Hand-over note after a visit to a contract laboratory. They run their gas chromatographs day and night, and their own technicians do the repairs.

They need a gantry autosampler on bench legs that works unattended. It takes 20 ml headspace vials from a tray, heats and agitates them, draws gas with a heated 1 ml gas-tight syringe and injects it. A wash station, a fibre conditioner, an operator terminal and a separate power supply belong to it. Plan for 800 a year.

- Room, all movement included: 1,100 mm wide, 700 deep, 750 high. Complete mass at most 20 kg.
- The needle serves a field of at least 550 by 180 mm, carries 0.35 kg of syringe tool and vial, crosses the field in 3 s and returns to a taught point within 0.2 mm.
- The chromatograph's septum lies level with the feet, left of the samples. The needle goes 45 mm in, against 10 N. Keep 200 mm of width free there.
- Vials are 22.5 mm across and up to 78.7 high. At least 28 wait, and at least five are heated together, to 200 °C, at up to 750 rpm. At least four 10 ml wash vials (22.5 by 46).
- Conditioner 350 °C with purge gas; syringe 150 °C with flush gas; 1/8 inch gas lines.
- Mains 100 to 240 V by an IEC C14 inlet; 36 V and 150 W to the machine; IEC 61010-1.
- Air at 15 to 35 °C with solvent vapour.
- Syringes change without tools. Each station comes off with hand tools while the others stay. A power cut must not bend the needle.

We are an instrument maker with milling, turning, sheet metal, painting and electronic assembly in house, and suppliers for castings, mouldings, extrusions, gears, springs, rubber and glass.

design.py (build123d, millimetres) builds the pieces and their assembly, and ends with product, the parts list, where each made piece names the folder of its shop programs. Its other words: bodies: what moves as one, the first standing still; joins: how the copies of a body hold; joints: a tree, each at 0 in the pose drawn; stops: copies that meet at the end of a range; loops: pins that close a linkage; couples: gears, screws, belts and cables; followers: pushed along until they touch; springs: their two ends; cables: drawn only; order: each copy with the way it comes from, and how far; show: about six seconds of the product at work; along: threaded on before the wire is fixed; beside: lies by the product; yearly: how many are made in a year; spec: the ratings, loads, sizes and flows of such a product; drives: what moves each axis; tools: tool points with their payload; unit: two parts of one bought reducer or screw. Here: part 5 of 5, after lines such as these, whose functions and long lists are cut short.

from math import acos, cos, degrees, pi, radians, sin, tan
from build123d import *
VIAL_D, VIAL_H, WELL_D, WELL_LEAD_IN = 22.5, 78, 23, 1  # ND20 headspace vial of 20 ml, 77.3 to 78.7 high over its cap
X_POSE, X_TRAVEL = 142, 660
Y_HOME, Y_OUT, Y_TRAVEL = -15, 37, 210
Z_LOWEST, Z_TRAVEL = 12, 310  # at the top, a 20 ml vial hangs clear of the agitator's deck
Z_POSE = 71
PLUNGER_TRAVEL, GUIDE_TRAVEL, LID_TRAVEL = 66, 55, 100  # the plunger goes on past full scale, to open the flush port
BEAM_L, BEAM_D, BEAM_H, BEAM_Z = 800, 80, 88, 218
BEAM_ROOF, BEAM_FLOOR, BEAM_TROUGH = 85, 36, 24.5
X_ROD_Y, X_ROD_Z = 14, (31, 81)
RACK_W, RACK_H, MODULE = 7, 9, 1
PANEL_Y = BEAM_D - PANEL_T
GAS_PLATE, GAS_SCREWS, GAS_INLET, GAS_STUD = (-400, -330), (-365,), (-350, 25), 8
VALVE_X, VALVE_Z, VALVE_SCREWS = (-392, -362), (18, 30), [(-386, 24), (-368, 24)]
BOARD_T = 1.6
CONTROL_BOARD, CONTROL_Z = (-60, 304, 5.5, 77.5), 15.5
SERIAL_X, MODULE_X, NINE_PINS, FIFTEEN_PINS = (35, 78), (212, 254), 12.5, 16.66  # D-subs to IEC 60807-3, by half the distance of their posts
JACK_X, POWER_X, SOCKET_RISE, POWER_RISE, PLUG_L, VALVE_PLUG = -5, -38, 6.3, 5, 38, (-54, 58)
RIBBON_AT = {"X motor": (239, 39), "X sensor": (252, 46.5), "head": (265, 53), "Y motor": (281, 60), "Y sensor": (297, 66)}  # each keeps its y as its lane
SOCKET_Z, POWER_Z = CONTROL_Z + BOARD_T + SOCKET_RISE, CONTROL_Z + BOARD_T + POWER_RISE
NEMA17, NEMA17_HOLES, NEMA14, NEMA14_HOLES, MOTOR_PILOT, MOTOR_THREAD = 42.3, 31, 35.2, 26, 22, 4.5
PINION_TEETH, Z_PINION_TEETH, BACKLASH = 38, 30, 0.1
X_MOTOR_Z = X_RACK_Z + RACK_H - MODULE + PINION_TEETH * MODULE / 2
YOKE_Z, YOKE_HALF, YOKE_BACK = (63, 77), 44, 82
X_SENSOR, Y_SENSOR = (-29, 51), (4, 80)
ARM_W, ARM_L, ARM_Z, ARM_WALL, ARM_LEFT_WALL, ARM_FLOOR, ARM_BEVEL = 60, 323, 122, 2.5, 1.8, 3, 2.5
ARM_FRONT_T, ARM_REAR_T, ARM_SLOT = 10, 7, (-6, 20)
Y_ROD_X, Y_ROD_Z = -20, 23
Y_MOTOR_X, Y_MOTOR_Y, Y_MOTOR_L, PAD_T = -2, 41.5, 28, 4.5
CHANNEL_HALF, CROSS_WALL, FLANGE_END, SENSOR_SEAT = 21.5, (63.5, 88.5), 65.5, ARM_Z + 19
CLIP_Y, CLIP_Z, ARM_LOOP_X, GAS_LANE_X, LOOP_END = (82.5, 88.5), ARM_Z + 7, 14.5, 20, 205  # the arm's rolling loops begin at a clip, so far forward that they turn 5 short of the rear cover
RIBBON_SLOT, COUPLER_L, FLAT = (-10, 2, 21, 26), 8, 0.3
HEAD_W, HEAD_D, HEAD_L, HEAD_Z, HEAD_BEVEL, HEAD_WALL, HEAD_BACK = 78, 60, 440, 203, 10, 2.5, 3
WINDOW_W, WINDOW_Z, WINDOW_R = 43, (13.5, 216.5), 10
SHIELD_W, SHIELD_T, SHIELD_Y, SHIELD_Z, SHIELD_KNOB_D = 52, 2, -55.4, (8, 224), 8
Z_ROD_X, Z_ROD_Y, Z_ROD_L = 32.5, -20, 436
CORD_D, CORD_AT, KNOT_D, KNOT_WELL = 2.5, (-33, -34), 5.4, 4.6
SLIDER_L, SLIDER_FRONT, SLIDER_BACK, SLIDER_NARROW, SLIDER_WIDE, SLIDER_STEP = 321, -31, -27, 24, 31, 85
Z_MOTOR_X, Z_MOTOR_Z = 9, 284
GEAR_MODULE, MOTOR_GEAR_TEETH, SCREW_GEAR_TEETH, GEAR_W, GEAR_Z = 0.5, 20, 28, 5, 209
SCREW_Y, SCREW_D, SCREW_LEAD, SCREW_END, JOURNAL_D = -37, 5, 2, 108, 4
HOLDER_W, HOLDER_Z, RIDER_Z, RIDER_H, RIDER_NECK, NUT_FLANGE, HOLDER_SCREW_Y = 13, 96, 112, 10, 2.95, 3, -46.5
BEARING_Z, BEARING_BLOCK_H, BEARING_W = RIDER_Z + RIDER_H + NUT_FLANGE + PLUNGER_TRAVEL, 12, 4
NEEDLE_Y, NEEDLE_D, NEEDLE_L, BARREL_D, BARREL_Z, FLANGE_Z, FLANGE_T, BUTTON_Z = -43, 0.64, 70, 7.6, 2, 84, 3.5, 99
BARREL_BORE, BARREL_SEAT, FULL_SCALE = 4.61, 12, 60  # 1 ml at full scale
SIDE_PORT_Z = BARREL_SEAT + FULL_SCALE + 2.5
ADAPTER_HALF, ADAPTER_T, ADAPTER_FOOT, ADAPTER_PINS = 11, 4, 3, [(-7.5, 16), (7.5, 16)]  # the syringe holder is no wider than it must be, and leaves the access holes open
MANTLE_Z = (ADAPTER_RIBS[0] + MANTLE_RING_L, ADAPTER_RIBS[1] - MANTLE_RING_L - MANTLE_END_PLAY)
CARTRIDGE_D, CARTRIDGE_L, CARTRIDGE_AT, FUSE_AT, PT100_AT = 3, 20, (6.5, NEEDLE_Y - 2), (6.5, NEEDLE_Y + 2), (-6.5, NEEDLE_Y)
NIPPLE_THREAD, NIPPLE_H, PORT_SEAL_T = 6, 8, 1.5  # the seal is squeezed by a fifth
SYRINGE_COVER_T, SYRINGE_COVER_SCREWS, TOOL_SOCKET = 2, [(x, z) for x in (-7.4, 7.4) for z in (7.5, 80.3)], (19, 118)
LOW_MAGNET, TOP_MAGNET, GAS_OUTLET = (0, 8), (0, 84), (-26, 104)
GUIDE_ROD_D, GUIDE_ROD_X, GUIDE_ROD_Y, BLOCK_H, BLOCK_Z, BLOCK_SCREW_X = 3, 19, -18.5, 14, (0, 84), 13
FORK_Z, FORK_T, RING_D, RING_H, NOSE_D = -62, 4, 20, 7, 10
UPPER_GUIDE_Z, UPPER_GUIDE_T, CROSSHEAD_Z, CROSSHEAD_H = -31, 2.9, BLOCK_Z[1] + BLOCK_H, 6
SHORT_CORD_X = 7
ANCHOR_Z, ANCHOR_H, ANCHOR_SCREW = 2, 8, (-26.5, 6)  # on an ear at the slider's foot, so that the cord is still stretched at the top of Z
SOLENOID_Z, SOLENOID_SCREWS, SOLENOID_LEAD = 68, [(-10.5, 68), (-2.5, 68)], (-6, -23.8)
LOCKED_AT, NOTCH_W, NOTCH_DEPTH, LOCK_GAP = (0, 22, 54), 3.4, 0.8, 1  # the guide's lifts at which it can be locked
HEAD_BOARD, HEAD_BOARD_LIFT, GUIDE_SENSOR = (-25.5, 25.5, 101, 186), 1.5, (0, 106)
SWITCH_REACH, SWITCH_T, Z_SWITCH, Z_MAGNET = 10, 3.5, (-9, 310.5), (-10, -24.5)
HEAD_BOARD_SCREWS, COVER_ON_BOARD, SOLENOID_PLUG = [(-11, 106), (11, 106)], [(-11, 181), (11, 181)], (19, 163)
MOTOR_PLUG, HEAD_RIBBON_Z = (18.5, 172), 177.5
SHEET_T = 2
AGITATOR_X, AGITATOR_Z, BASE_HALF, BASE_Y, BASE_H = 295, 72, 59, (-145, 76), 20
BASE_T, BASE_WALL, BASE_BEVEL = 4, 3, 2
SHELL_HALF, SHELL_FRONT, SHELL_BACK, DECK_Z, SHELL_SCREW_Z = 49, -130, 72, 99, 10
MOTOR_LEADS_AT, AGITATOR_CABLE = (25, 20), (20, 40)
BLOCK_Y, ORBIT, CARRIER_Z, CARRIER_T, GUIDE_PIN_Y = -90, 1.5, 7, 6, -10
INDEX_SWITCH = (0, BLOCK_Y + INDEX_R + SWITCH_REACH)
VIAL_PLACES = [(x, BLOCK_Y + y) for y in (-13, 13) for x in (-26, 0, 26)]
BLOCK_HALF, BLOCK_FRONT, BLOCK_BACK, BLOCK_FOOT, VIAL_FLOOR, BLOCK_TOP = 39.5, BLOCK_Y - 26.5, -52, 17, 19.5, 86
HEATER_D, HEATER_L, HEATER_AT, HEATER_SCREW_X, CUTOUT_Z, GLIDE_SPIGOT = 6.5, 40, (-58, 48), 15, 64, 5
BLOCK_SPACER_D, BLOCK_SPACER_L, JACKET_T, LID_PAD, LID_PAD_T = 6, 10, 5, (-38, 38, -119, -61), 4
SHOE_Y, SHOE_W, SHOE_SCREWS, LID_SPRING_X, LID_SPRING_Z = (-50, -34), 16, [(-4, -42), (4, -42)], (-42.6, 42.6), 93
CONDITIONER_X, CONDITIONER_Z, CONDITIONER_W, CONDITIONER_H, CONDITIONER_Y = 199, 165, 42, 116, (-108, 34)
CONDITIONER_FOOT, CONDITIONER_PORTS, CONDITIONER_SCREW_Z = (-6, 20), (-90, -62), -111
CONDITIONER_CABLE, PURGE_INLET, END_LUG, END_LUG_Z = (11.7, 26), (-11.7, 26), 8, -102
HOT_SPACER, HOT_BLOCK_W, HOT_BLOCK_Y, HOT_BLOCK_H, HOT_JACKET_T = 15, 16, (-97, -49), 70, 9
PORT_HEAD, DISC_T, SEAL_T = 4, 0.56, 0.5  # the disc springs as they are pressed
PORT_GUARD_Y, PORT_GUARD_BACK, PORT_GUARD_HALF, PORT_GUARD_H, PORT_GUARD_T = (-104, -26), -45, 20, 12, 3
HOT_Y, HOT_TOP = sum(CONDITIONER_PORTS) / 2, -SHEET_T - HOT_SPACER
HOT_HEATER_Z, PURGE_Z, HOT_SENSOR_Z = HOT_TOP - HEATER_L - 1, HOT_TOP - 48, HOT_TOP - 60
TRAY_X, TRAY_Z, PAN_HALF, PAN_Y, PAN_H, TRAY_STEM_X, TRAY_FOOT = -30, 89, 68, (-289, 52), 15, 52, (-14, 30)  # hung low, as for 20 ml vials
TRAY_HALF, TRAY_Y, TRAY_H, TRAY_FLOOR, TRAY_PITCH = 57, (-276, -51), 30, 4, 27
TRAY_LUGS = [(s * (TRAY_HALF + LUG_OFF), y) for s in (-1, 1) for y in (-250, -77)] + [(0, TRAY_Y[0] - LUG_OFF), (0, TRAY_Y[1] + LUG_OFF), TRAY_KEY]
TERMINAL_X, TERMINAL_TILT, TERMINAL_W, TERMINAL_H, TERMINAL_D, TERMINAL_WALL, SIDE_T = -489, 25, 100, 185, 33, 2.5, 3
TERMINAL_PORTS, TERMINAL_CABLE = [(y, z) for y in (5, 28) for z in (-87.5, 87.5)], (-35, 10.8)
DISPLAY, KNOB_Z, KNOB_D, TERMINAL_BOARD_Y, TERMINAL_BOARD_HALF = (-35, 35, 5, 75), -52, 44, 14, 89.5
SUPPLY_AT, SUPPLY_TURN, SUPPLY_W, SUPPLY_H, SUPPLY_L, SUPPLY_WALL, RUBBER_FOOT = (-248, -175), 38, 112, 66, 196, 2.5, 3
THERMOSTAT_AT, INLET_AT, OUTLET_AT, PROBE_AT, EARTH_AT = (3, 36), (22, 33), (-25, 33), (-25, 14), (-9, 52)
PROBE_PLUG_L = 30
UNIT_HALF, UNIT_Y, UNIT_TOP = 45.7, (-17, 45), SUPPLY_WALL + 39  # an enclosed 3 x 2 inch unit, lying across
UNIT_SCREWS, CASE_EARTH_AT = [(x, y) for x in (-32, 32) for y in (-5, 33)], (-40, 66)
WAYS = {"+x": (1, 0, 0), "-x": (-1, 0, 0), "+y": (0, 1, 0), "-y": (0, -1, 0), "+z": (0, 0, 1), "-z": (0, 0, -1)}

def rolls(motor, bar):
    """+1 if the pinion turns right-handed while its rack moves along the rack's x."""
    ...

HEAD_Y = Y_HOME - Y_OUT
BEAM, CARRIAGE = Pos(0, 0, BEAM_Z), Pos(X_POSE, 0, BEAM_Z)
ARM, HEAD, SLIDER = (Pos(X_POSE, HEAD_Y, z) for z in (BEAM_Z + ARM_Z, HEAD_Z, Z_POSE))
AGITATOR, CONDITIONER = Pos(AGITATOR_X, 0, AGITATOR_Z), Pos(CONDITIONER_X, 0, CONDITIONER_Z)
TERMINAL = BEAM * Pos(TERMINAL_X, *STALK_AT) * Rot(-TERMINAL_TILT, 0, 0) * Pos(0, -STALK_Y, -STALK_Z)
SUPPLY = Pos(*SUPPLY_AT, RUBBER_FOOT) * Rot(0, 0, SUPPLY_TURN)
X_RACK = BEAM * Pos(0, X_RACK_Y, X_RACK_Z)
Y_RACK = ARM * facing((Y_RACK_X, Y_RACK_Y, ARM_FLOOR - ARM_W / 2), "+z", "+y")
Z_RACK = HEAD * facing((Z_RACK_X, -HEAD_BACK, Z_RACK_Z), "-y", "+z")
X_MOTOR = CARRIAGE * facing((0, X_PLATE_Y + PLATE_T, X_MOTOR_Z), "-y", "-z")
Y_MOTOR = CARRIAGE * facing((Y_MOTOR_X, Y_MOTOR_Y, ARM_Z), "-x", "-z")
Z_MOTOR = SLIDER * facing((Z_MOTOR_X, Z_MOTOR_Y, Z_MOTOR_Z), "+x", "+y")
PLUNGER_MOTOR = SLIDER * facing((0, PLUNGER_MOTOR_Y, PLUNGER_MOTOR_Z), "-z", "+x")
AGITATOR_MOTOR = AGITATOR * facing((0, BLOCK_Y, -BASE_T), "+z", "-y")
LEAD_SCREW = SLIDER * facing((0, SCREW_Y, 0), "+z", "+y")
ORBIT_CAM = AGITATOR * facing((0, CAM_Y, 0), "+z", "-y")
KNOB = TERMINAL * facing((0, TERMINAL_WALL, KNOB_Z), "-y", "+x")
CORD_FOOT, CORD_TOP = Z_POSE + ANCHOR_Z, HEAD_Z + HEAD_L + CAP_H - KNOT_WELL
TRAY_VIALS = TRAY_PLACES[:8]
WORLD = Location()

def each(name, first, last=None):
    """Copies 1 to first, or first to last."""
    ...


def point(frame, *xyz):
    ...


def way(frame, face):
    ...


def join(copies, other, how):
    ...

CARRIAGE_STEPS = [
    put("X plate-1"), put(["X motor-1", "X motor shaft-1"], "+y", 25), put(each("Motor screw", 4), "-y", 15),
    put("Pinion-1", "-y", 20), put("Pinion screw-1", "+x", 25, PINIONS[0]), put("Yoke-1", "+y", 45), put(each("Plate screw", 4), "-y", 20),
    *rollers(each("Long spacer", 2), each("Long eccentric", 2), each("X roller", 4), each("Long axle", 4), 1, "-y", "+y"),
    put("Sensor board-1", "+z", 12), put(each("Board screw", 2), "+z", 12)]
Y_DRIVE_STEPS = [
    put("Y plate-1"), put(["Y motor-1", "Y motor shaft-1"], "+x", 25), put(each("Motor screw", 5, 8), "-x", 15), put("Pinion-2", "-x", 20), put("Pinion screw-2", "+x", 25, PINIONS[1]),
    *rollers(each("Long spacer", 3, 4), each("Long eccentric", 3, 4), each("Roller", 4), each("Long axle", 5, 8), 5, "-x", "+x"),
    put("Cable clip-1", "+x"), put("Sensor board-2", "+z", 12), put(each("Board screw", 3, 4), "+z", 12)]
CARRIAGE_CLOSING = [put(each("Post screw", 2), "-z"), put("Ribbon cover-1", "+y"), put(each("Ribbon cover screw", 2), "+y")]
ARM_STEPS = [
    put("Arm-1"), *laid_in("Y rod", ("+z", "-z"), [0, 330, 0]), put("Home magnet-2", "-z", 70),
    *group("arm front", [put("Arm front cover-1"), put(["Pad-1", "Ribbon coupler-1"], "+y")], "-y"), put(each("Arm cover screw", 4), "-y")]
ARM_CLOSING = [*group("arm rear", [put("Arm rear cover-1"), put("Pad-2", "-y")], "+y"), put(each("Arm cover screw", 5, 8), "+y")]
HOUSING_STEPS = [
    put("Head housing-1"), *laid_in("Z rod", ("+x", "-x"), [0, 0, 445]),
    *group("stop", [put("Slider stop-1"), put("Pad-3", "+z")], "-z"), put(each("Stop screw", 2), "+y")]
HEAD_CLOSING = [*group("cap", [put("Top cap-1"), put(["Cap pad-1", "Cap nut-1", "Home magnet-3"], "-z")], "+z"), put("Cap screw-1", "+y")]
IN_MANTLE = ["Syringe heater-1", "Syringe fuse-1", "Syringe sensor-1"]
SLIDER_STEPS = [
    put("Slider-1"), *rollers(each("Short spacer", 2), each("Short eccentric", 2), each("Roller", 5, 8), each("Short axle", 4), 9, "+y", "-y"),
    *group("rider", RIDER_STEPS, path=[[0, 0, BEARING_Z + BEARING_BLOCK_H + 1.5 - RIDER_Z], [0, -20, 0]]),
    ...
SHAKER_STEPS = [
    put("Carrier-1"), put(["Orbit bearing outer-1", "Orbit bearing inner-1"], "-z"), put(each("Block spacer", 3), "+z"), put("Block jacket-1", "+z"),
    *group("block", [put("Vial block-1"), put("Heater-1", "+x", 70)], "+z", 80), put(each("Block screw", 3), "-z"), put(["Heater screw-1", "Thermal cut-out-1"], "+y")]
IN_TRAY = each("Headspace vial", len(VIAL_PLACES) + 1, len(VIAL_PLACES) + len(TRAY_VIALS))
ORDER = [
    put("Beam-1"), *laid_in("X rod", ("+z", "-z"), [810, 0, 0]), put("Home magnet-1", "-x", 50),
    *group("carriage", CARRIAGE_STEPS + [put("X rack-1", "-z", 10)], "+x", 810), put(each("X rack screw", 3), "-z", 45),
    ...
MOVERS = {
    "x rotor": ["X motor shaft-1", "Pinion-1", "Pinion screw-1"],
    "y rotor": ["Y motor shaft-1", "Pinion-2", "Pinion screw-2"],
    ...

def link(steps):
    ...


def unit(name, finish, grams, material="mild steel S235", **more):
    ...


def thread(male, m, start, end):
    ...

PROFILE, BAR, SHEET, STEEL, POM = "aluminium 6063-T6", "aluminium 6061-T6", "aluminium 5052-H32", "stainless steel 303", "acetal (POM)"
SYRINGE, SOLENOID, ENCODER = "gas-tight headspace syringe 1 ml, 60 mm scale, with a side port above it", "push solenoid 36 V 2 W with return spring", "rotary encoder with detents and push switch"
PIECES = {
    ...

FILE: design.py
    "Shell pad": unit("self-adhesive rubber pad 20 x 5 x 1", "black rubber", 0.1, "rubber"),
    "Glide tape": unit("self-adhesive glass-cloth tape, PTFE-faced, 6 x 120 x 0.2", "#b89868 plastic", 0.3, "glass"),
    "Shield pad": unit("felt pad 16 x 3.7 x 2", "black rubber", 0.1, "felt"),
    "Long cord": unit("braided elastic cord 2.5 x 345, 315 between its knots, 0.5 N at 320 and 9.7 N at 630", "black rubber", 2, "rubber"),
    "Short cord": unit("braided elastic cord 2.5 x 100, 85 between its knots, 3 N at 104 and 8.7 N at 159", "black rubber", 1, "rubber"),
    "Solenoid": unit(SOLENOID, "blackened steel", 11, threads=[thread(False, 3, (x, SLIDER_BACK, z), (x, SLIDER_BACK + 5, z)) for x, z in SOLENOID_SCREWS]),
    "Solenoid pin": unit(SOLENOID, "stainless steel 304", 1),
    "Board spacer": unit("nylon spacer 2.7 x 5 x 1.5", "white plastic", 0.1, "PA6"),
    "Syringe barrel": unit(SYRINGE, "clear", 7, "glass"), "Needle": unit(SYRINGE, "stainless steel 304", 0.2, "stainless steel 304"),
    "Plunger": unit(SYRINGE, "stainless steel 304", 5, "stainless steel 304"),
    "Syringe heater": unit("cartridge heater 3 x 20, 36 V 15 W", "stainless steel 304", 0.8, "stainless steel 304"),
    "Syringe fuse": unit("thermal fuse 184 C 2 A, ceramic case 3 x 10", "white plastic", 0.3, "glass"),
    "Syringe sensor": unit("Pt100 probe 3 x 15", "stainless steel 304", 0.5, "stainless steel 304"),
    "Flush nipple": unit("push-on fitting M5 for 2 mm tube", "blackened steel", 2, STEEL, threads=[thread(True, 5, (0, 0, 0), (0, 0, -NIPPLE_THREAD))]),
    "Port seal": unit("FKM sealing washer 1 x 4 x 1.5", "black rubber", 0.1, "rubber FKM"),
    "Tool socket": unit("JST PH header, 4 pins, upright", "white plastic", 0.3, "PA6"), "Tool plug": unit("JST PH plug, 4 pins", "white plastic", 0.2, "PA6"),
    "Hall switch": unit("Hall switch 5 V, 7 mT, potted, with lead", "black plastic", 1, "PBT-GF30"),
    "Headspace vial": {**unit("headspace vial 20 ml with cap", "clear", 18, "glass"), "prop": True},
    "Heater": unit("cartridge heater 6.5 x 40, 36 V 50 W", "stainless steel 304", 7, "stainless steel 304"),
    **{name: unit(f"Pt100 sensor with thermal cut-out {opens} C, M4 stud", "brass", 6, "brass C360", threads=[thread(True, 4, (0, 0, 0), (0, 0, -4.5))])
       for name, opens in (("Thermal cut-out", 220), ("Hot thermal cut-out", 380))},
    "Ceramic spacer": unit("steatite spacer 5.2 x 8 x 15", "white plastic", 1.2, "glass"), "Insulation jacket": unit("microporous insulation jacket, 9 mm wall", "white plastic", 40, "glass"),
    "Block spacer": unit("steatite spacer 3.2 x 6 x 10", "white plastic", 0.5, "glass"), "Block jacket": unit("microporous insulation cup, glass-cloth faced, 5 mm wall", "white plastic", 40, "glass"),
    "Lid pad": unit("microporous insulation pad, glass-cloth faced, 76 x 58 x 4", "white plastic", 6, "glass"),
    "Needle port": unit("needle port, hollow screw M5 x 25", "stainless steel 304", 4, STEEL, threads=[thread(True, 5, (0, 0, 0), (0, 0, -25))]),
    "Disc spring": unit("disc spring DIN 2093 A 10 x 5.2 x 0.5, 0.75 high when free, 300 N as pressed", "stainless steel 304", 0.2, "stainless spring steel 301"),
    "Purge seal": unit("soft copper sealing ring 5.2 x 7.5 x 0.5", "copper", 0.1, "copper"),
    "Gas fitting": unit("bulkhead fitting M5, 1/8 inch compression to 2 mm tube", "brass", 9, "brass C360", threads=[thread(True, 5, (0, 0, 0), (0, 0, -GAS_STUD))]),
    "Purge inlet": unit("bulkhead fitting M5 with restrictor 6 ml/min, 1/8 inch compression to 2 mm tube", "brass", 9, "brass C360", threads=[thread(True, 5, (0, 0, 0), (0, 0, -GAS_STUD))]),
    "Purge fitting": unit("compression fitting M5 for 2 mm steel tube", "stainless steel 304", 4, STEEL, threads=[thread(True, 5, (0, 0, 0), (0, 0, -5))]),
    "Flush valve": unit("solenoid valve 2/2, normally shut, 36 V 1 W, for 2 mm tube", "black plastic", 14, "PPS-GF40", threads=[thread(False, 3, (x, PANEL_Y, z), (x, PANEL_Y - 5, z)) for x, z in VALVE_SCREWS]),
    "Gas coupling": unit("self-closing coupling M3 for 2 mm tube", "brass", 2, "brass C360", threads=[thread(True, 3, (0, 0, 0), (0, 0, -3.5))]),
    "Cable clip": unit("self-adhesive clip for a flat cable and a 2 mm tube", "white plastic", 0.4, "PA6"),
    "Ribbon coupler": unit("flat-cable coupler, 6 ways, 1 mm pitch", "white plastic", 1, "PBT-GF30"),
    "Thumb screw": unit("knurled thumb screw M4 x 20", "black plastic", 4, threads=[thread(True, 4, (0, 0, 0), (0, 0, -20))]),
    "Socket": unit("D-sub socket, 9 pins, right angle", "zinc steel", 9), "Terminal jack": unit("modular jack 6P6C, right angle", "black plastic", 3, "PBT-GF30"),
    "Module socket": unit("D-sub socket, 15 pins, right angle", "zinc steel", 12),
    "Power socket": unit("DC barrel socket 5.5 mm, 48 V 8 A, right angle", "black plastic", 5, "PBT-GF30"),
    "Module plug": unit("D-sub plug, 15 pins, with hood", "#9a9c9e plastic", 18, "ABS"), "Terminal plug": unit("modular plug 6P6C", "clear", 1, "PC"),
    "Power plug": unit("DC barrel plug 5.5 mm, 48 V 8 A", "black plastic", 7, "PVC"),
    "Display": unit("graphic LCD module 128 x 128 with T6963C, bias converter and backlight, 5 V", "#5c8a62 plastic", 55, "glass"),
    "Keypad": unit("membrane keypad, 6 keys, self-adhesive", "#ece6d2 plastic", 12, "PC"),
    "Encoder": unit(ENCODER, "zinc steel", 4, threads=[thread(True, 7, (0, 0, 0), (0, 0, 6))]), "Encoder shaft": unit(ENCODER, "aluminium", 1, BAR),
    "Encoder nut": unit("panel nut M7 x 0.75", "zinc steel", 1, threads=[thread(False, 7, (0, 0, 0), (0, 0, 2))]),
    "Supply unit": unit("enclosed power supply 3 x 2 inch, 100-240 V to 36 V 150 W", "aluminium", 260, BAR, threads=[thread(False, 3, (x, y, SUPPLY_WALL), (x, y, SUPPLY_WALL + 5)) for x, y in UNIT_SCREWS]),
    "Thermostat": unit("panel thermostat 12-48 V DC, Pt100 input to 400 C, 5 A output, snap-in", "black plastic", 110, "PC-ABS V0"),
    "Mains inlet": unit("IEC C14 inlet 250 V 6 A with switch and fuse, snap-in", "black plastic", 25, "PA6 V0"),
    "Grommet": unit("bend-relief grommet for a 4 mm cable", "black rubber", 1, "rubber"), "Earth washer": unit("toothed lock washer DIN 6797 A 4.3", "zinc steel", 0.2),
    "Earth lug": unit("ring terminal M4", "zinc steel", 0.6, "copper"),
    "Probe socket": unit("round panel socket M12 x 1, 4 pins, 4 A", "chrome", 10, "brass C360", threads=[thread(True, 12, (0, 0, 0), (0, 0, -12))]),
    "Conditioner plug": unit("round cable plug M12, 4 pins, 4 A", "black plastic", 9, "PA6"),
    "Probe socket nut": unit("panel nut M12 x 1", "chrome", 1.5, "brass C360", threads=[thread(False, 12, (0, 0, 0), (0, 0, 3))]),
    "Cable bush": unit("strain-relief bush for a 12.2 hole", "black plastic", 1, "PA6"),
}

X_RANGE = [-X_TRAVEL / 2 - X_POSE, X_TRAVEL / 2 - X_POSE]
Y_RANGE = [Y_OUT - Y_TRAVEL, Y_OUT]
Z_RANGE = [Z_LOWEST - Z_POSE, Z_LOWEST + Z_TRAVEL - Z_POSE]
UPPER_TRAVEL = -UPPER_GUIDE_Z - UPPER_GUIDE_T - 0.1
LOCK_TRAVEL = LOCK_GAP + NOTCH_DEPTH
SHIELD_TRAVEL = WINDOW_Z[1] - WINDOW_Z[0] - SHIELD_KNOB_D


def slide(name, on_body, moves, at, face, limits, **more):
    return {"name": name, "type": "slide", "on": on_body, "moves": moves, "at": at, "axis": list(WAYS[face]), "range": limits, **more}


def spindle(name, on_body, frame, moves=None, **more):
    return {"name": name, "type": "hinge", "on": on_body, "moves": moves or name, "at": point(frame, 0, 0, 0), "axis": way(frame, "+z"), **more}


def stop(joint, at, *between):
    return {"joint": joint, "at": at, "between": list(between)}


def over(x, y):
    """The X and Y values that bring the needle over a place."""
    return {"x": x - X_POSE, "y": y - HEAD_Y - NEEDLE_Y}


def landing(top, depth=0):
    """The Z and guide values at which the guide rests on a cap and the needle is so deep."""
    return {"z": top + 0.2 - (Z_POSE + FORK_Z - RING_H) - depth, "needle guide": depth}


PER_MM = degrees(2 / (PINION_TEETH * MODULE))
SAMPLE, SAMPLE_TOP = (AGITATOR_X + VIAL_PLACES[1][0], VIAL_PLACES[1][1]), AGITATOR_Z + VIAL_FLOOR + VIAL_H
TARGET, TARGET_TOP = (TRAY_X + TRAY_VIALS[7][0], TRAY_VIALS[7][1]), TRAY_Z + TRAY_FLOOR + VIAL_H
PORT, PORT_TOP, CRUISE = (CONDITIONER_X, CONDITIONER_PORTS[1]), CONDITIONER_Z + PORT_GUARD_H, 215
AT_TAB = SHELL_FRONT - SHEET_T + NEEDLE_Y - 0.2


def run(body, frame, *places, start=None, end=None):
    """A cable's way on one body: each place with the heading between its neighbours, unless start or end names it."""
    spots = [Vector(point(frame, *p)) for p in places]
    headings = [spots[min(k + 1, len(spots) - 1)] - spots[max(k - 1, 0)] for k in range(len(spots))]
    for k, face in ((0, start), (-1, end)):
        if face:
            headings[k] = Vector(way(frame, face))
    return [[body, [round(v, 2) for v in spot], [round(v, 3) for v in heading.normalized()]] for spot, heading in zip(spots, headings)]


def cable(d, finish, *runs):
    return {"d": d, "finish": finish, "through": [station for part in runs for station in part]}


def pair(d, apart, *runs):
    """A red and a black lead, side by side in the direction `apart`."""
    def moved(at, side): return [round(v + side * w * d / 2, 2) for v, w in zip(at, WAYS[apart])]
    return [cable(d, colour, *[[[body, moved(at, side), heading] for body, at, heading in part] for part in runs])
            for side, colour in ((-1, "red plastic"), (1, "black plastic"))]


def along_the_floor(y, lift):
    """Round the end of the beam's floor, and back along it to where the rolling loop begins."""
    lying = BEAM_FLOOR + lift
    return [(390, y, 26), (401, y, 26.5), (405.5, y, 31), (401, y, lying), (390, y, lying), (170, y, lying), (-55, y, lying)]


def x_ribbon(name, z=YOKE_Z[0] - 3):
    """From the control board to the carriage, in a lane of its own."""
    plug, y = RIBBON_AT[name]
    return (run("frame", BEAM, (plug + 3, y, CONTROL_Z + BOARD_T + 1), (plug + 18, y, 25), *along_the_floor(y, FLAT), start="+x")
            + run("carriage", CARRIAGE, (-YOKE_HALF - 12, y, z), start="+x"))


def up_the_post(name, layer, *rest, end=None):
    """Under the yoke, level through the beam's slot and up behind the ribbon cover; here three ribbons lie on each other."""
    x, y, z, back = 16.6, RIBBON_AT[name][1], YOKE_Z[0] - FLAT * layer, 92 + 0.4 * layer
    return run("carriage", CARRIAGE, (-40, y, z), (-32, 73, z), (x - 10, 74, z), (x, 82, z), (x, 85, z), (x, back - 2, 68), (x, back, 85), (x, back - 3, 100), *rest, end=end)


def coil(start, end, turns, r):
    return [(start + (end - start) * k / (4 * turns), COIL_Y + r * sin(k * pi / 2), r + 2 - r * cos(k * pi / 2)) for k in range(4 * turns + 1)]


COIL_Y, PLUGS_Y, RIBBON, LEAD, STEEL_TUBE = 135, PANEL_Y + PLUG_L, "#d8d8d0 plastic", "black rubber", "stainless steel 304"
WARM_LEAD, HOT_LEAD = "silicone", "glass fibre"
ON_BOARD, SLOT_X, SLOT_Z = SLIDER_BACK + HEAD_BOARD_LIFT + BOARD_T, sum(RIBBON_SLOT[:2]) / 2, sum(RIBBON_SLOT[2:]) / 2
SUPPLY_REAR, LEFT, GAS_Y, GAS_LOOP_X, CUTOUT_Y = SUPPLY_L / 2, -HEAD_W / 2, 70.3, -33.7, HOT_BLOCK_Y[1] + 8
HEAD_LOOP_X, HOT_LEAD_X, VALVE_Y, VALVE_MID = -32.5, HOT_BLOCK_W / 2 - 0.5, PANEL_Y - 12, sum(VALVE_Z) / 2
AGITATOR_FEED = run("frame", BEAM, (MODULE_X[1], PLUGS_Y, SOCKET_Z), (MODULE_X[1] + 8, PLUGS_Y + 28, SOCKET_Z - 18), start="+y") + run(
    "frame", AGITATOR, (-15, PLUGS_Y + 30, 80), (14, PLUGS_Y - 8, 44), *[(AGITATOR_CABLE[0], SHELL_BACK + y, AGITATOR_CABLE[1]) for y in (10, -12)], end="-y")
CONDITIONER_FEED = run("frame", SUPPLY, (PROBE_AT[0], SUPPLY_REAR + SHEET_T + PROBE_PLUG_L, PROBE_AT[1]), (PROBE_AT[0] + 18, SUPPLY_REAR + 62, 9), start="+y") + run(
    "frame", WORLD, (-342, 10, 3), (-290, 66, 3), (-100, 70, 3), (110, 80, 3), (190, 115, 25), (CONDITIONER_X + 12, 140, 120)) + run(
    "frame", CONDITIONER, (12, PLUGS_Y - 8, 20), (12, 50, 30), (*CONDITIONER_CABLE, 12), (*CONDITIONER_CABLE, 4), (*CONDITIONER_CABLE, -15), end="-z")
HEATER_LEADS = [(HEATER_L / 2, HEATER_AT[0]), (BLOCK_HALF - 2, HEATER_AT[0]), (BLOCK_HALF + 2.5, HEATER_AT[0] + 5), (BLOCK_HALF + 2.5, BLOCK_BACK + JACKET_T)]
HOT_LEADS = [(0, HOT_Y, HOT_TOP - 1), (2.5, HOT_Y, HOT_TOP + 4), (HOT_LEAD_X, HOT_Y + 5, HOT_TOP + 4), (HOT_LEAD_X, HOT_BLOCK_Y[1] + HOT_JACKET_T, HOT_TOP + 4)]
TOOL_LEAD_END, OVER_MANTLE = (16, -42, 75), MANTLE_Z[1] + 1.8
CABLES = [
    *[cable(1.8, colour, run("frame", SUPPLY, (INLET_AT[0] + x, SUPPLY_REAR - 22, 28), (INLET_AT[0] + x - 6, UNIT_Y[1], 26), start="-y", end="-y"))
      for x, colour in ((-12, "brown plastic"), (-6, "blue plastic"))],
    cable(1.8, "green plastic", run("frame", SUPPLY, (INLET_AT[0] - 18, SUPPLY_REAR - 22, 42), (-8, 64, 48), (-24, 78, 54), (EARTH_AT[0] - 11, SUPPLY_REAR - 4.5, EARTH_AT[1] + 1), start="-y", end="+y")),
    cable(1.8, "green plastic", run("frame", SUPPLY, (EARTH_AT[0] - 11, SUPPLY_REAR - 4.5, EARTH_AT[1] - 1), (-33, 78, 48), (-41, 60, 34), (CASE_EARTH_AT[0] - 1, CASE_EARTH_AT[1] - 11, 7), start="-y", end="-z")),
    cable(1.8, "green plastic", run("frame", SUPPLY, (CASE_EARTH_AT[0] + 1, CASE_EARTH_AT[1] - 11, 7), (-37, UNIT_Y[1], 20), start="+z", end="-y")),
    *pair(1.4, "+x", run("frame", SUPPLY, (10, UNIT_Y[0], 30), (10, -SUPPLY_L / 2 + 53, THERMOSTAT_AT[1]), start="-y", end="-y")),
    cable(4, LEAD, run("frame", SUPPLY, (-20, -SUPPLY_L / 2 + 53, 46), (-26, -15, 48), (-32, 40, 48), (-33, 58, 32), (-28, 70, 17), (PROBE_AT[0], SUPPLY_REAR - 10, PROBE_AT[1]), start="+y", end="+y")),
    cable(5.5, LEAD, run("frame", SUPPLY, *[(OUTLET_AT[0], y, OUTLET_AT[1]) for y in (UNIT_Y[1], SUPPLY_REAR + 6, SUPPLY_REAR + 14)], (OUTLET_AT[0] + 10, SUPPLY_REAR + 64, 22)),
          run("frame", WORLD, (-356, 20, 3), (-300, 90, 3), (-210, 100, 3), (-110, 95, 8), (-55, 130, 70), (POWER_X, 165, 190), (POWER_X, PLUGS_Y, BEAM_Z + POWER_Z), end="-y")),

    cable(4, "#e8dc9c plastic", run("frame", TERMINAL, (*TERMINAL_CABLE, -76), (*TERMINAL_CABLE, -TERMINAL_H / 2 - 25), end="-z"),
          run("frame", WORLD, (-505, 10, 50), (-460, 110, 3), (-330, COIL_Y, 2), *coil(-170, 40, 32, 9), (75, COIL_Y + 25, 3), (50, 190, 70), (JACK_X + 5, 150, 200),
              (JACK_X, PANEL_Y + 10, BEAM_Z + SOCKET_Z), end="-y")),
    cable(FLAT, RIBBON, run("frame", TERMINAL, (0, 0, -25), (0, 4, -26), (0, 10, -28), (0, TERMINAL_BOARD_Y - 1, -33), start="+y")),
    cable(1.2, LEAD, run("frame", TERMINAL, (6, 7, KNOB_Z), (11, 10, KNOB_Z - 3), (17, TERMINAL_BOARD_Y - 1, KNOB_Z - 4), start="+x")),
    cable(FLAT, RIBBON, x_ribbon("X motor", X_MOTOR_Z - 4), run("carriage", CARRIAGE, (-NEMA17 / 2, RIBBON_AT["X motor"][1], X_MOTOR_Z - 4), start="+x")),
    cable(FLAT, RIBBON, x_ribbon("X sensor"), run("carriage", CARRIAGE, (-48, 48, 67), (-47.5, 53, 77), (-40, 54.5, YOKE_Z[1] + BOARD_T + 0.3), end="+x")),
    cable(FLAT, RIBBON, x_ribbon("Y motor"), up_the_post("Y motor", 1, (16.6, 78, 110), (17, Y_MOTOR_Y + NEMA17 / 2, 112), end="-y")),
    cable(FLAT, RIBBON, x_ribbon("Y sensor"), up_the_post("Y sensor", 2, (16.6, 78, 113), (17, 71, 124), (20.3, 73, 136), (20.5, Y_SENSOR[1] - 3.5, 143), (15, Y_SENSOR[1] - 3.5, SENSOR_SEAT + BOARD_T + 0.3), end="-x")),
    # In the arm, the ribbon rolls in the clip's plane; it is taped to the ceiling, and folded across to the coupler's lane.
    cable(FLAT, RIBBON, x_ribbon("head"), up_the_post("head", 3, (15.5, 81, 113), (ARM_LOOP_X, 77, 123)), run("carriage", CARRIAGE, *[(ARM_LOOP_X, y, CLIP_Z) for y in CLIP_Y]),
          run("arm", ARM, (ARM_LOOP_X, LOOP_END, 26.5), (ARM_LOOP_X, 175, 26.5), (SLOT_X, 150, 26.5), (SLOT_X, 30, 26.5), (SLOT_X, 16, 26.5), (SLOT_X, ARM_FRONT_T, SLOT_Z), start="-y", end="-y")),
    # In the head, the ribbon is taped flat to the back wall, under the Z motor, as far as its lane.
    cable(FLAT, RIBBON, run("arm", ARM, (SLOT_X, ARM_FRONT_T - COUPLER_L, SLOT_Z), (SLOT_X, -1, SLOT_Z), (SLOT_X - 5, -3.5, SLOT_Z), (HEAD_LOOP_X + 5, -3.5, SLOT_Z + 1),
                            (HEAD_LOOP_X, -3.6, SLOT_Z + 8), start="-y", end="+z"),
          run("slider", SLIDER, (HEAD_LOOP_X, -15, 200), (-26, -15, 193), (-6, -20, 193), (0, -22, 187), (0, ON_BOARD + 1, HEAD_RIBBON_Z + 3), start="-z", end="-z")),
    cable(1.6, LEAD, run("slider", SLIDER, (-MOTOR_PLUG[0], ON_BOARD + 2, MOTOR_PLUG[1] + 4), (-17, -20, 187), (-13, -12, 200), (-20, -8.5, 218), (-20, -13, 245), (-18, -15, Z_MOTOR_Z - NEMA17 / 2), start="+z")),
    cable(1.6, LEAD, run("slider", SLIDER, (MOTOR_PLUG[0], ON_BOARD + 2, MOTOR_PLUG[1] + 4), (17, -20, 187), (14, -12, 200), (19.3, -10.5, 218), (19.5, -18, 236), (NEMA14 / 2, -22, 244), start="+z")),
    cable(1.2, LEAD, run("slider", SLIDER, (SOLENOID_PLUG[0], ON_BOARD + 1, SOLENOID_PLUG[1]), (16, -17, 170), (16, -17.5, 187), (14.5, -9.5, 200), (19.3, -8, 218), (19.3, -8, 250), (17.5, -8, 264),
                         (17.5, -8, 300), (13, -10, 309), (5, -19, 311), (Z_SWITCH[0] + 4, SLIDER_BACK + 2, Z_SWITCH[1] + 3), end="-x")),
    cable(2, WARM_LEAD, run("slider", SLIDER, (TOOL_SOCKET[0], SLIDER_BACK + HEAD_BOARD_LIFT - 8, TOOL_SOCKET[1]), (18, -43, 108), (17, -42, 86), TOOL_LEAD_END, start="-y", end="-z")),
    # The syringe heater's plus lead goes through its fuse; the sensor's pair passes behind the upper ring.
    cable(0.7, WARM_LEAD, run("slider", SLIDER, TOOL_LEAD_END, (12, FUSE_AT[1], OVER_MANTLE), (FUSE_AT[0] + 0.7, FUSE_AT[1], MANTLE_Z[1]), start="-z", end="-z")),
    cable(0.7, WARM_LEAD, run("slider", SLIDER, (FUSE_AT[0], FUSE_AT[1] - 0.7, MANTLE_Z[1]), (FUSE_AT[0], NEEDLE_Y, OVER_MANTLE), (CARTRIDGE_AT[0], CARTRIDGE_AT[1] + 0.7, MANTLE_Z[1]), start="+z", end="-z")),
    cable(0.7, WARM_LEAD, run("slider", SLIDER, TOOL_LEAD_END, (12, CARTRIDGE_AT[1], OVER_MANTLE), (CARTRIDGE_AT[0] + 0.7, CARTRIDGE_AT[1], MANTLE_Z[1]), start="-z", end="-z")),
    cable(1.2, WARM_LEAD, run("slider", SLIDER, TOOL_LEAD_END, (12, -37.5, OVER_MANTLE), (0, -36.5, OVER_MANTLE), (-6, -38, OVER_MANTLE), (*PT100_AT, MANTLE_Z[1]), start="-z", end="-z")),
    *pair(0.9, "+x", run("slider", SLIDER, (-SOLENOID_PLUG[0], ON_BOARD, SOLENOID_PLUG[1]), (-22, -23, 156), (-22, -23, 122), (-15, -23, 114), (-7, -23, 110),
                         (SOLENOID_LEAD[0], -23, 100.5), (*SOLENOID_LEAD, 96), (*SOLENOID_LEAD, SOLENOID_Z + 5))),
    cable(5.5, LEAD, AGITATOR_FEED),
    *pair(1.4, "+x", AGITATOR_FEED[-1:], run("frame", AGITATOR, (25, 34, 26), (*MOTOR_LEADS_AT, 7), (*MOTOR_LEADS_AT, -9), (22, 4, -15), (14, BLOCK_Y + NEMA17 / 2, -12), end="-y")),
    cable(1.2, LEAD, AGITATOR_FEED[-1:], run("frame", AGITATOR, (25, 32, 28), *[(MOTOR_LEADS_AT[0], MOTOR_LEADS_AT[1] - 1.6, z) for z in (7, -9)], (16, 4, -13), (2, -25, -8), (0, INDEX_SWITCH[1] + 4, -BASE_T - 2), end="-y")),
    # Each heater's plus lead goes through its cut-out. The agitator's leads are insulated with silicone, the conditioner's with a braid of glass fibre.
    cable(1.4, WARM_LEAD, AGITATOR_FEED[-1:], run("shaker", AGITATOR, (1, BLOCK_BACK + 8, CUTOUT_Z + 2), start="-y")),
    cable(1.4, WARM_LEAD, run("shaker", AGITATOR, (2, BLOCK_BACK + 8, CUTOUT_Z - 1), (14, -34, 57), (36, -36, 50), *[(*p, HEATER_AT[1] + 0.7) for p in HEATER_LEADS[::-1]], start="+y", end="-x")),
    cable(1.4, WARM_LEAD, AGITATOR_FEED[-1:], run("frame", AGITATOR, (40, -20, 46), start="-y"), run("shaker", AGITATOR, *[(*p, HEATER_AT[1] - 0.7) for p in HEATER_LEADS[::-1]], end="-x")),
    cable(2, WARM_LEAD, AGITATOR_FEED[-1:], run("shaker", AGITATOR, (-1.5, BLOCK_BACK + 8, CUTOUT_Z - 1), start="-y")),
    cable(5.5, LEAD, CONDITIONER_FEED),
    cable(1.4, HOT_LEAD, CONDITIONER_FEED[-1:], run("frame", CONDITIONER, (2, CUTOUT_Y, HOT_SENSOR_Z + 1), start="-y")),
    cable(1.4, HOT_LEAD, run("frame", CONDITIONER, (2, CUTOUT_Y, HOT_SENSOR_Z - 2), (9, -26, -62), (9, -26, -22), *[(x, y - 0.7, z - 0.7) for x, y, z in HOT_LEADS[::-1]], start="+y", end="-z")),
    cable(1.4, HOT_LEAD, CONDITIONER_FEED[-1:], run("frame", CONDITIONER, (10, 8, -26), (8, -22, -13), *[(x, y + 0.7, z + 0.7) for x, y, z in HOT_LEADS[::-1]], end="-z")),
    cable(2, HOT_LEAD, CONDITIONER_FEED[-1:], run("frame", CONDITIONER, (-1.5, CUTOUT_Y, HOT_SENSOR_Z + 1), start="-y")),
    cable(2, STEEL_TUBE, run("frame", CONDITIONER, (*PURGE_INLET, -GAS_STUD), (-10, 10, -50), (0, HOT_BLOCK_Y[1] + SEAL_T + 10, PURGE_Z), start="-z", end="-y")),
    *pair(0.9, "+y", run("frame", BEAM, (*VALVE_PLUG, CONTROL_Z + BOARD_T + 1), (VALVE_PLUG[0] - 8, VALVE_PLUG[1], 27), (-120, 54, 16), (-345, 50, 16), (-372, 56, 17), (sum(VALVE_X) / 2, VALVE_Y, VALVE_Z[0] + 2),
                         start="+z", end="+y")),
    cable(2, "black plastic", run("frame", BEAM, (GAS_INLET[0], BEAM_D - GAS_STUD, GAS_INLET[1]), (GAS_INLET[0] - 9, 57, VALVE_MID), (VALVE_SCREWS[1][0], VALVE_Y, VALVE_MID), start="-y", end="+y")),
    cable(2, "black plastic", run("slider", SLIDER, (GAS_OUTLET[0], SLIDER_FRONT - 10, GAS_OUTLET[1]), (-26, -48, 96), (-27, -45, 82), (-ADAPTER_HALF - NIPPLE_H, NEEDLE_Y, SIDE_PORT_Z), start="-y", end="+x")),
    # The flush gas tube rolls with the ribbons, leaves the arm behind the head, and enters the head from below in a rolling loop of its own.
    cable(2, "black plastic",
          run("frame", BEAM, (VALVE_SCREWS[0][0], VALVE_Y, VALVE_MID), (-374, 48, 27), (-330, 56, 31), (-260, GAS_Y, 32.2), (-60, GAS_Y, 32.2), (270, GAS_Y, 32.2),
              (320, GAS_Y, 31.5), *along_the_floor(GAS_Y, 1.1), start="-y"),
          run("carriage", CARRIAGE, (-YOKE_HALF - 12, GAS_Y, 61), (-26, 73.5, 61), (8, 74, 61.3), (18.5, 79, 63.3), (19.3, 89, 66), (19, 95, 80), (18.8, 93, 98), (GAS_LANE_X, 81, 112), (GAS_LANE_X, 76, 122),
              start="+x", end="+z"),
          run("carriage", CARRIAGE, *[(GAS_LANE_X, y, CLIP_Z) for y in CLIP_Y]),
          run("arm", ARM, (GAS_LANE_X, LOOP_END, 26.3), (GAS_LANE_X, 48, 26.3), (19.5, 34, 26), (19, 18, 19), (17, 13, 0), (14, 13, -26), (4, 13, -37), (-24, 10, -42), start="-y"),
          run("arm", HEAD, (LEFT - 5, -6, 85), (LEFT - 9, -30, 47), (LEFT - 7, -46, 4), (LEFT - 1, -48, -6), (GAS_LOOP_X, -48, 4), (GAS_LOOP_X, -48, 68), end="+z"),
          run("slider", SLIDER, (GAS_LOOP_X, -37.5, 135), (GAS_LOOP_X + 1.5, -38, 120), (GAS_OUTLET[0], -38, GAS_OUTLET[1] + 2.5), start="-z"))]

product = {
    "name": "Combi PAL gantry autosampler",
    "yearly": 800,
    "pieces": PIECES,
    "bodies": {"frame": ["Beam-1"], "carriage": link(CARRIAGE_STEPS + Y_DRIVE_STEPS + CARRIAGE_CLOSING),
               "arm": link(ARM_STEPS + ARM_CLOSING + HOUSING_STEPS + HEAD_CLOSING) + each("Head screw", 3) + each("Rack screw", 6) + ["Y rack-1", "Z rack-1", "Long cord-1"],
               "slider": link(SLIDER_STEPS), "shaker": link(SHAKER_STEPS) + each("Headspace vial", 6), **MOVERS},
    # The rods lie in epoxy; other glue in a round seat is retaining compound. Set screws, and the screws that the agitator shakes, have thread lock.
    "joins": [
        *join(each("X rod", 2) + ["Home magnet-1"], "Beam-1", "glue"), *join(each("Y rod", 2) + ["Home magnet-2"], "Arm-1", "glue"),
        *join(each("Z rod", 2), "Head housing-1", "glue"), ["Home magnet-3", "Top cap-1", "glue"], *join(each("Shield pad", 2), "Shield-1", "glue"),
        *join(each("Claw", 6) + each("Leg claw", 2), "Beam-1", "clamp"),
        ["Cable clip-1", "Y plate-1", "glue"], ["Buffer-1", "End cover-1", "glue"], ["Buffer-2", "End cover-2", "glue"], ["Cap pad-1", "Top cap-1", "glue"], ["Pad-3", "Slider stop-1", "glue"],
        *join(["Pad-1", "Ribbon coupler-1"], "Arm front cover-1", "glue"), ["Pad-2", "Arm rear cover-1", "glue"], ["Shield knob-1", "Shield-1", "glue"],
        *join(each("Socket", 2) + each("Module socket", 2) + ["Terminal jack-1", "Power socket-1"], "Control board-1", "solder"),
        ["Tool socket-1", "Head board-1", "solder"], ["Tool plug-1", "Tool socket-1", "press"], ["Display-1", "Terminal board-1", "solder"],
        ["Module plug-1", "Module socket-2", "press"], ["Conditioner plug-1", "Probe socket-1", "press"],  # pushed on and held by their own jack screws or ring
        ["Power plug-1", "Power socket-1", "press"],  # held by its contact springs
        ["Terminal plug-1", "Terminal jack-1", "snap"], ["Motor gear-1", "Plunger motor shaft-1", "glue"], *join(each("Screw bearing outer", 2), "Bearing block-1", "glue"),
        *join(["Lock rod-1", "Guide rod-1"], "Lower needle guide-1", "press"), *join(["Lock rod-1", "Guide rod-1"], "Crosshead-1", "press"),
        *join(["Upper needle guide-1", "Guide shoe-1"], "Upper guide rod-1", "press"), ["Vial ring-1", "Lower needle guide-1", "glue"],
        *join(each("Small magnet", 3), "Vial ring-1", "glue"), ["Small magnet-4", "Crosshead-1", "glue"], ["Index magnet-1", "Orbit eccentric-1", "glue"],
        *join(["Tool magnet-1", "Top tool magnet-1"], "Slider-1", "glue"), *join(["Tool magnet-2", "Top tool magnet-2"], "Syringe adapter-1", "glue"),
        *join(IN_MANTLE, "Syringe mantle-1", "glue"),  # in ceramic cement
        *join(each("Adapter pin", 2), "Syringe adapter-1", "press"), ["Tool magnet-1", "Tool magnet-2", "magnet"], ["Top tool magnet-1", "Top tool magnet-2", "magnet"],
        ["Orbit bearing outer-1", "Carrier-1", "glue"], *join(each("Shell pad", 2), "Agitator base-1", "glue"), *join(each("Glide tape", 2) + ["Lid pad-1"], "Lid-1", "glue"),
        *join(each("Clinch nut", 5), "Agitator chassis-1", "press"), *join(each("Clinch nut", 6, 7), "Agitator shell-1", "press"),
        *join(each("Clinch nut", 8, 9), "Agitator side-1", "press"), *join(each("Clinch nut", 10, 11), "Conditioner case-1", "press"), *join(each("Tray lug", len(TRAY_LUGS)), "Tray holder-1", "press"),
        ["Cable bush-1", "Agitator base-1", "press"], ["Cable bush-2", "Agitator chassis-1", "press"], ["Cable bush-3", "Conditioner case-1", "press"], ["Cable bush-4", "Supply rear-1", "press"],
        *join(each("Headspace vial", 6), "Vial block-1", "rests"), *join(IN_TRAY, "Tray-1", "rests"), ["Tray-1", "Tray holder-1", "rests"],
        ["Keypad-1", "Terminal case-1", "glue"], ["Grommet-1", "Terminal case-1", "press"],
        ["Thermostat-1", "Supply front-1", "snap"], ["Mains inlet-1", "Supply rear-1", "snap"], *join(each("Rubber foot", 4), "Supply case-1", "glue")],
    "joints": [
        slide("x", "frame", "carriage", point(CARRIAGE, 0, X_ROD_Y, X_MOTOR_Z), "+x", X_RANGE, after={"z": Z_RANGE[1], "y": Y_OUT}),
        slide("y", "carriage", "arm", point(CARRIAGE, Y_ROD_X, Y_MOTOR_Y, ARM_Z), "+y", Y_RANGE),
        slide("z", "arm", "slider", point(SLIDER, 0, Z_ROD_Y, Z_MOTOR_Z), "+z", Z_RANGE),
        slide("plunger", "slider", "plunger", point(LEAD_SCREW, 0, 0, RIDER_Z), "+z", [0, PLUNGER_TRAVEL]),
        slide("needle guide", "slider", "needle guide", point(SLIDER, 0, GUIDE_ROD_Y, 0), "+z", [0, GUIDE_TRAVEL]),
        slide("upper guide", "slider", "upper guide", point(SLIDER, 0, GUIDE_ROD_Y, 0), "+z", [0, UPPER_TRAVEL]),
        slide("guide lock", "slider", "guide lock", point(SLIDER, -10, GUIDE_ROD_Y, SOLENOID_Z), "-x", [0, LOCK_TRAVEL]),
        slide("shield", "arm", "shield", point(HEAD, 0, SHIELD_Y, WINDOW_Z[0]), "+z", [0, SHIELD_TRAVEL], holds_by=["Shield pad-1", "Head housing-1"]),
        slide("lid", "frame", "lid", point(AGITATOR, 0, SHOE_Y[0], DECK_Z), "+y", [0, LID_TRAVEL]),
        spindle("x rotor", "carriage", X_MOTOR), spindle("y rotor", "carriage", Y_MOTOR), spindle("z rotor", "slider", Z_MOTOR),
        spindle("lead screw", "slider", LEAD_SCREW * Pos(0, 0, BEARING_Z)), spindle("plunger rotor", "slider", PLUNGER_MOTOR),
        spindle("agitator", "frame", AGITATOR_MOTOR, "agitator rotor"), spindle("shaker", "agitator rotor", ORBIT_CAM * Pos(0, 0, CARRIER_Z)),
        spindle("knob", "frame", KNOB, holds_by=["Encoder-1", "Encoder shaft-1"])],
    "loops": [{"type": "slot", "between": ["shaker", "frame"], "at": point(AGITATOR, 0, GUIDE_PIN_Y, CARRIER_Z + CARRIER_T / 2), "axis": [0, 0, 1], "along": [0, 1, 0]}],
    "couples": [
        {"follows": "x rotor", "drive": "x", "ratio": -rolls(X_MOTOR, X_RACK) * PER_MM, "between": ["Pinion-1", "X rack-1"]},
        {"follows": "y rotor", "drive": "y", "ratio": rolls(Y_MOTOR, Y_RACK) * PER_MM, "between": ["Pinion-2", "Y rack-1"]},
        {"follows": "z rotor", "drive": "z", "ratio": -rolls(Z_MOTOR, Z_RACK) * PER_MM * PINION_TEETH / Z_PINION_TEETH, "between": ["Z pinion-1", "Z rack-1"]},
        {"follows": "lead screw", "drive": "plunger", "ratio": -360 / SCREW_LEAD, "between": ["Lead screw-1", "Lead nut-1"], "unit": True},
        {"follows": "plunger rotor", "drive": "lead screw", "ratio": SCREW_GEAR_TEETH / MOTOR_GEAR_TEETH, "between": ["Motor gear-1", "Screw gear-1"]}],
    "followers": [{"joint": "upper guide", "between": ["Upper needle guide-1", "Lower needle guide-1"], "toward": -1}],
    "stops": [
        stop("x", X_RANGE[0], "X plate-1", "Buffer-1"), stop("x", X_RANGE[1], "X plate-1", "Buffer-2"),
        stop("y", Y_RANGE[0], "Y plate-1", "Pad-2"), stop("y", Y_RANGE[1], "Y plate-1", "Pad-1"),
        stop("z", Z_RANGE[0], "Plunger bracket-1", "Pad-3"), stop("z", Z_RANGE[1], "Slider-1", "Cap pad-1"),
        stop("plunger", 0, "Plunger-1", "Syringe barrel-1"), stop("plunger", PLUNGER_TRAVEL, "Lead nut-1", "Bearing block-1"),
        stop("needle guide", 0, "Crosshead-1", "Rod block-2"), stop("needle guide", GUIDE_TRAVEL, "Lower needle guide-1", "Rod block-1"),
        stop("upper guide", 0, "Guide shoe-1", "Rod block-1"), stop("upper guide", UPPER_TRAVEL, "Upper needle guide-1", "Rod block-1"),
        stop("guide lock", 0, "Solenoid pin-1", "Solenoid-1"), stop("guide lock", LOCK_TRAVEL, "Solenoid pin-1", "Lock rod-1"),
        stop("shield", 0, "Shield knob-1", "Head housing-1"), stop("shield", SHIELD_TRAVEL, "Shield knob-1", "Head housing-1"),
        stop("lid", 0, "Lid shoe-1", "Agitator chassis-1"), stop("lid", LID_TRAVEL, "Lid shoe-1", "Agitator chassis-1")],
    "springs": [
        {"copy": "Long cord-1", "from": ["slider", point(SLIDER, *CORD_AT, ANCHOR_Z)], "to": ["arm", point(HEAD, *CORD_AT, CORD_TOP - HEAD_Z)]},
        {"copy": "Short cord-1", "from": ["slider", point(SLIDER, SHORT_CORD_X, GUIDE_ROD_Y, 0)], "to": ["needle guide", point(SLIDER, SHORT_CORD_X, GUIDE_ROD_Y, CROSSHEAD_Z + CROSSHEAD_H)]},
        *[{"copy": f"Lid spring-{k}", "from": ["frame", point(AGITATOR, x, SHELL_FRONT + 2 * SHEET_T, LID_SPRING_Z)], "to": ["lid", point(AGITATOR, x, SHOE_Y[0], LID_SPRING_Z)]}
          for k, x in enumerate(LID_SPRING_X, 1)]],
    # Forces are the motors' running and holding torques over the pinions' radii; the plunger's go through its gears and screw, at an efficiency of 0.3.
    # The long cord never lifts more than the slider's 10 N. Z needs 10 N upward at the top and 8 N downward at the bottom with the needle 55 deep, which leaves 16 N for septum and drag.
    # At the ends of their travels, the long cord is stretched by 100 % and the short one by 87 %.
    "drives": [
        {"joint": "x", "by": ["X motor-1", "X motor shaft-1"], "rated": 18, "peak": 22, "speed": 300},
        {"joint": "y", "by": ["Y motor-1", "Y motor shaft-1"], "rated": 11, "peak": 13, "speed": 250},
        {"joint": "z", "by": ["Z motor-1", "Z motor shaft-1"], "rated": 24, "peak": 28, "speed": 150},
        {"joint": "plunger", "by": ["Plunger motor-1", "Plunger motor shaft-1"], "rated": 50, "peak": 100, "speed": 20},
        {"joint": "guide lock", "by": ["Solenoid-1", "Solenoid pin-1"], "rated": 0.8, "peak": 1.5, "speed": 100},
        {"joint": "agitator", "by": ["Agitator motor-1", "Agitator motor shaft-1"], "rated": 0.06, "peak": 0.09, "speed": 4500}],
    "tools": [{"on": "Syringe adapter-1", "at": point(SLIDER, 0, NEEDLE_Y, BARREL_Z - NEEDLE_L), "payload_kg": 0.35}],
    # Rails: mains 100-240 V, 2 A, from the fused inlet switch to the supply unit, with an earth stud each for the rear plate and the case;
    # 36 V, 4 A, to the box's thermostat and by the supply cable to the control board (6.3 A fuse), and from there to the head (1.5 A fuse, two ways each for plus and return);
    # 5 V, 0.5 A, from the control board's converter. While the axes move, the agitator's heater pauses.
    # All five motors have microstepping drivers with stall detection; at 1/16 step, X and Y resolve 0.04 and Z 0.03. The plunger finds its zero by a stall at a quarter of its current.
    # X and Y motors: control board drivers, by flat cables of 8 and 5 ways; Y's fifth way is open, and keeps its cable out of the sensors' sockets. X and Y home sensors: sensor boards, by flat cables of 4 ways.
    # Head board: a flat cable of 6 ways brings 36 V and a serial line; it makes its own 5 V, drives the Z and plunger motors, the solenoid and, by the tool socket, the syringe heater, and reads its Pt100, the Z home switch and the vial sensor.
    # The two module sockets are wired alike; the agitator's motor, index switch, heater and Pt100 hang on one, and the other is free for a further module.
    # Flush valve: control board switch, by a pair of leads. Terminal: 5 V and serial line by the coiled cable.
    # The mains switch cuts the drives, and so does the terminal's stop key, through the processors. No axis has a brake: a relay that drops with the drive shorts the Z motor's coils,
    # so the slider only creeps down, until it stands on its needle guide; both cords and the motor's detent then carry it, and leave at most 1.5 N for the needle.
    # The box's thermostat holds the conditioner at its set heat: it reads the Pt100 and switches the heater, 36 V and 1.4 A, by the four-pin socket at the rear
    "cables": CABLES,

    "order": ORDER,
    "beside": ["Supply case-1"],
    "show": [
        {"move": {"z": CRUISE, "agitator": 1080}, "seconds": 0.8}, {"move": over(X_POSE, AT_TAB), "seconds": 0.3}, {"move": over(SAMPLE[0], AT_TAB), "seconds": 0.5},
        {"move": {**over(*SAMPLE), "lid": SAMPLE[1] - AT_TAB}, "seconds": 0.4}, {"move": landing(SAMPLE_TOP), "seconds": 0.3}, {"move": landing(SAMPLE_TOP, 24), "seconds": 0.2},
        {"move": {"plunger": FULL_SCALE}, "seconds": 0.6}, {"move": landing(SAMPLE_TOP), "seconds": 0.2}, {"move": {"z": CRUISE}, "seconds": 0.3},
        {"move": {**over(SAMPLE[0], AT_TAB), "lid": 0}, "seconds": 0.4}, {"move": over(*TARGET), "seconds": 1}, {"move": landing(TARGET_TOP), "seconds": 0.3},
        {"move": landing(TARGET_TOP, 24), "seconds": 0.2}, {"move": {"plunger": 0}, "seconds": 0.5}, {"move": landing(TARGET_TOP), "seconds": 0.2}, {"move": {"z": CRUISE}, "seconds": 0.3},
        {"move": over(*PORT), "seconds": 0.8}, {"move": landing(PORT_TOP), "seconds": 0.3}, {"move": {**landing(PORT_TOP, 50), "plunger": PLUNGER_TRAVEL}, "seconds": 0.6}],
    "spec": {"grams": 14800, "volts": 36, "watts": 150, "hot": {"Heater-1": 200, "Heater-2": 350, "Syringe heater-1": 150, "Syringe mantle-1": 150},
             "flows": [{"of": "nitrogen", "bar": 0.5, "in": point(CONDITIONER, 0, HOT_BLOCK_Y[1] + 9, PURGE_Z), "out": point(CONDITIONER, 0, y, 3), "bore": 0.8} for y in CONDITIONER_PORTS]},
}
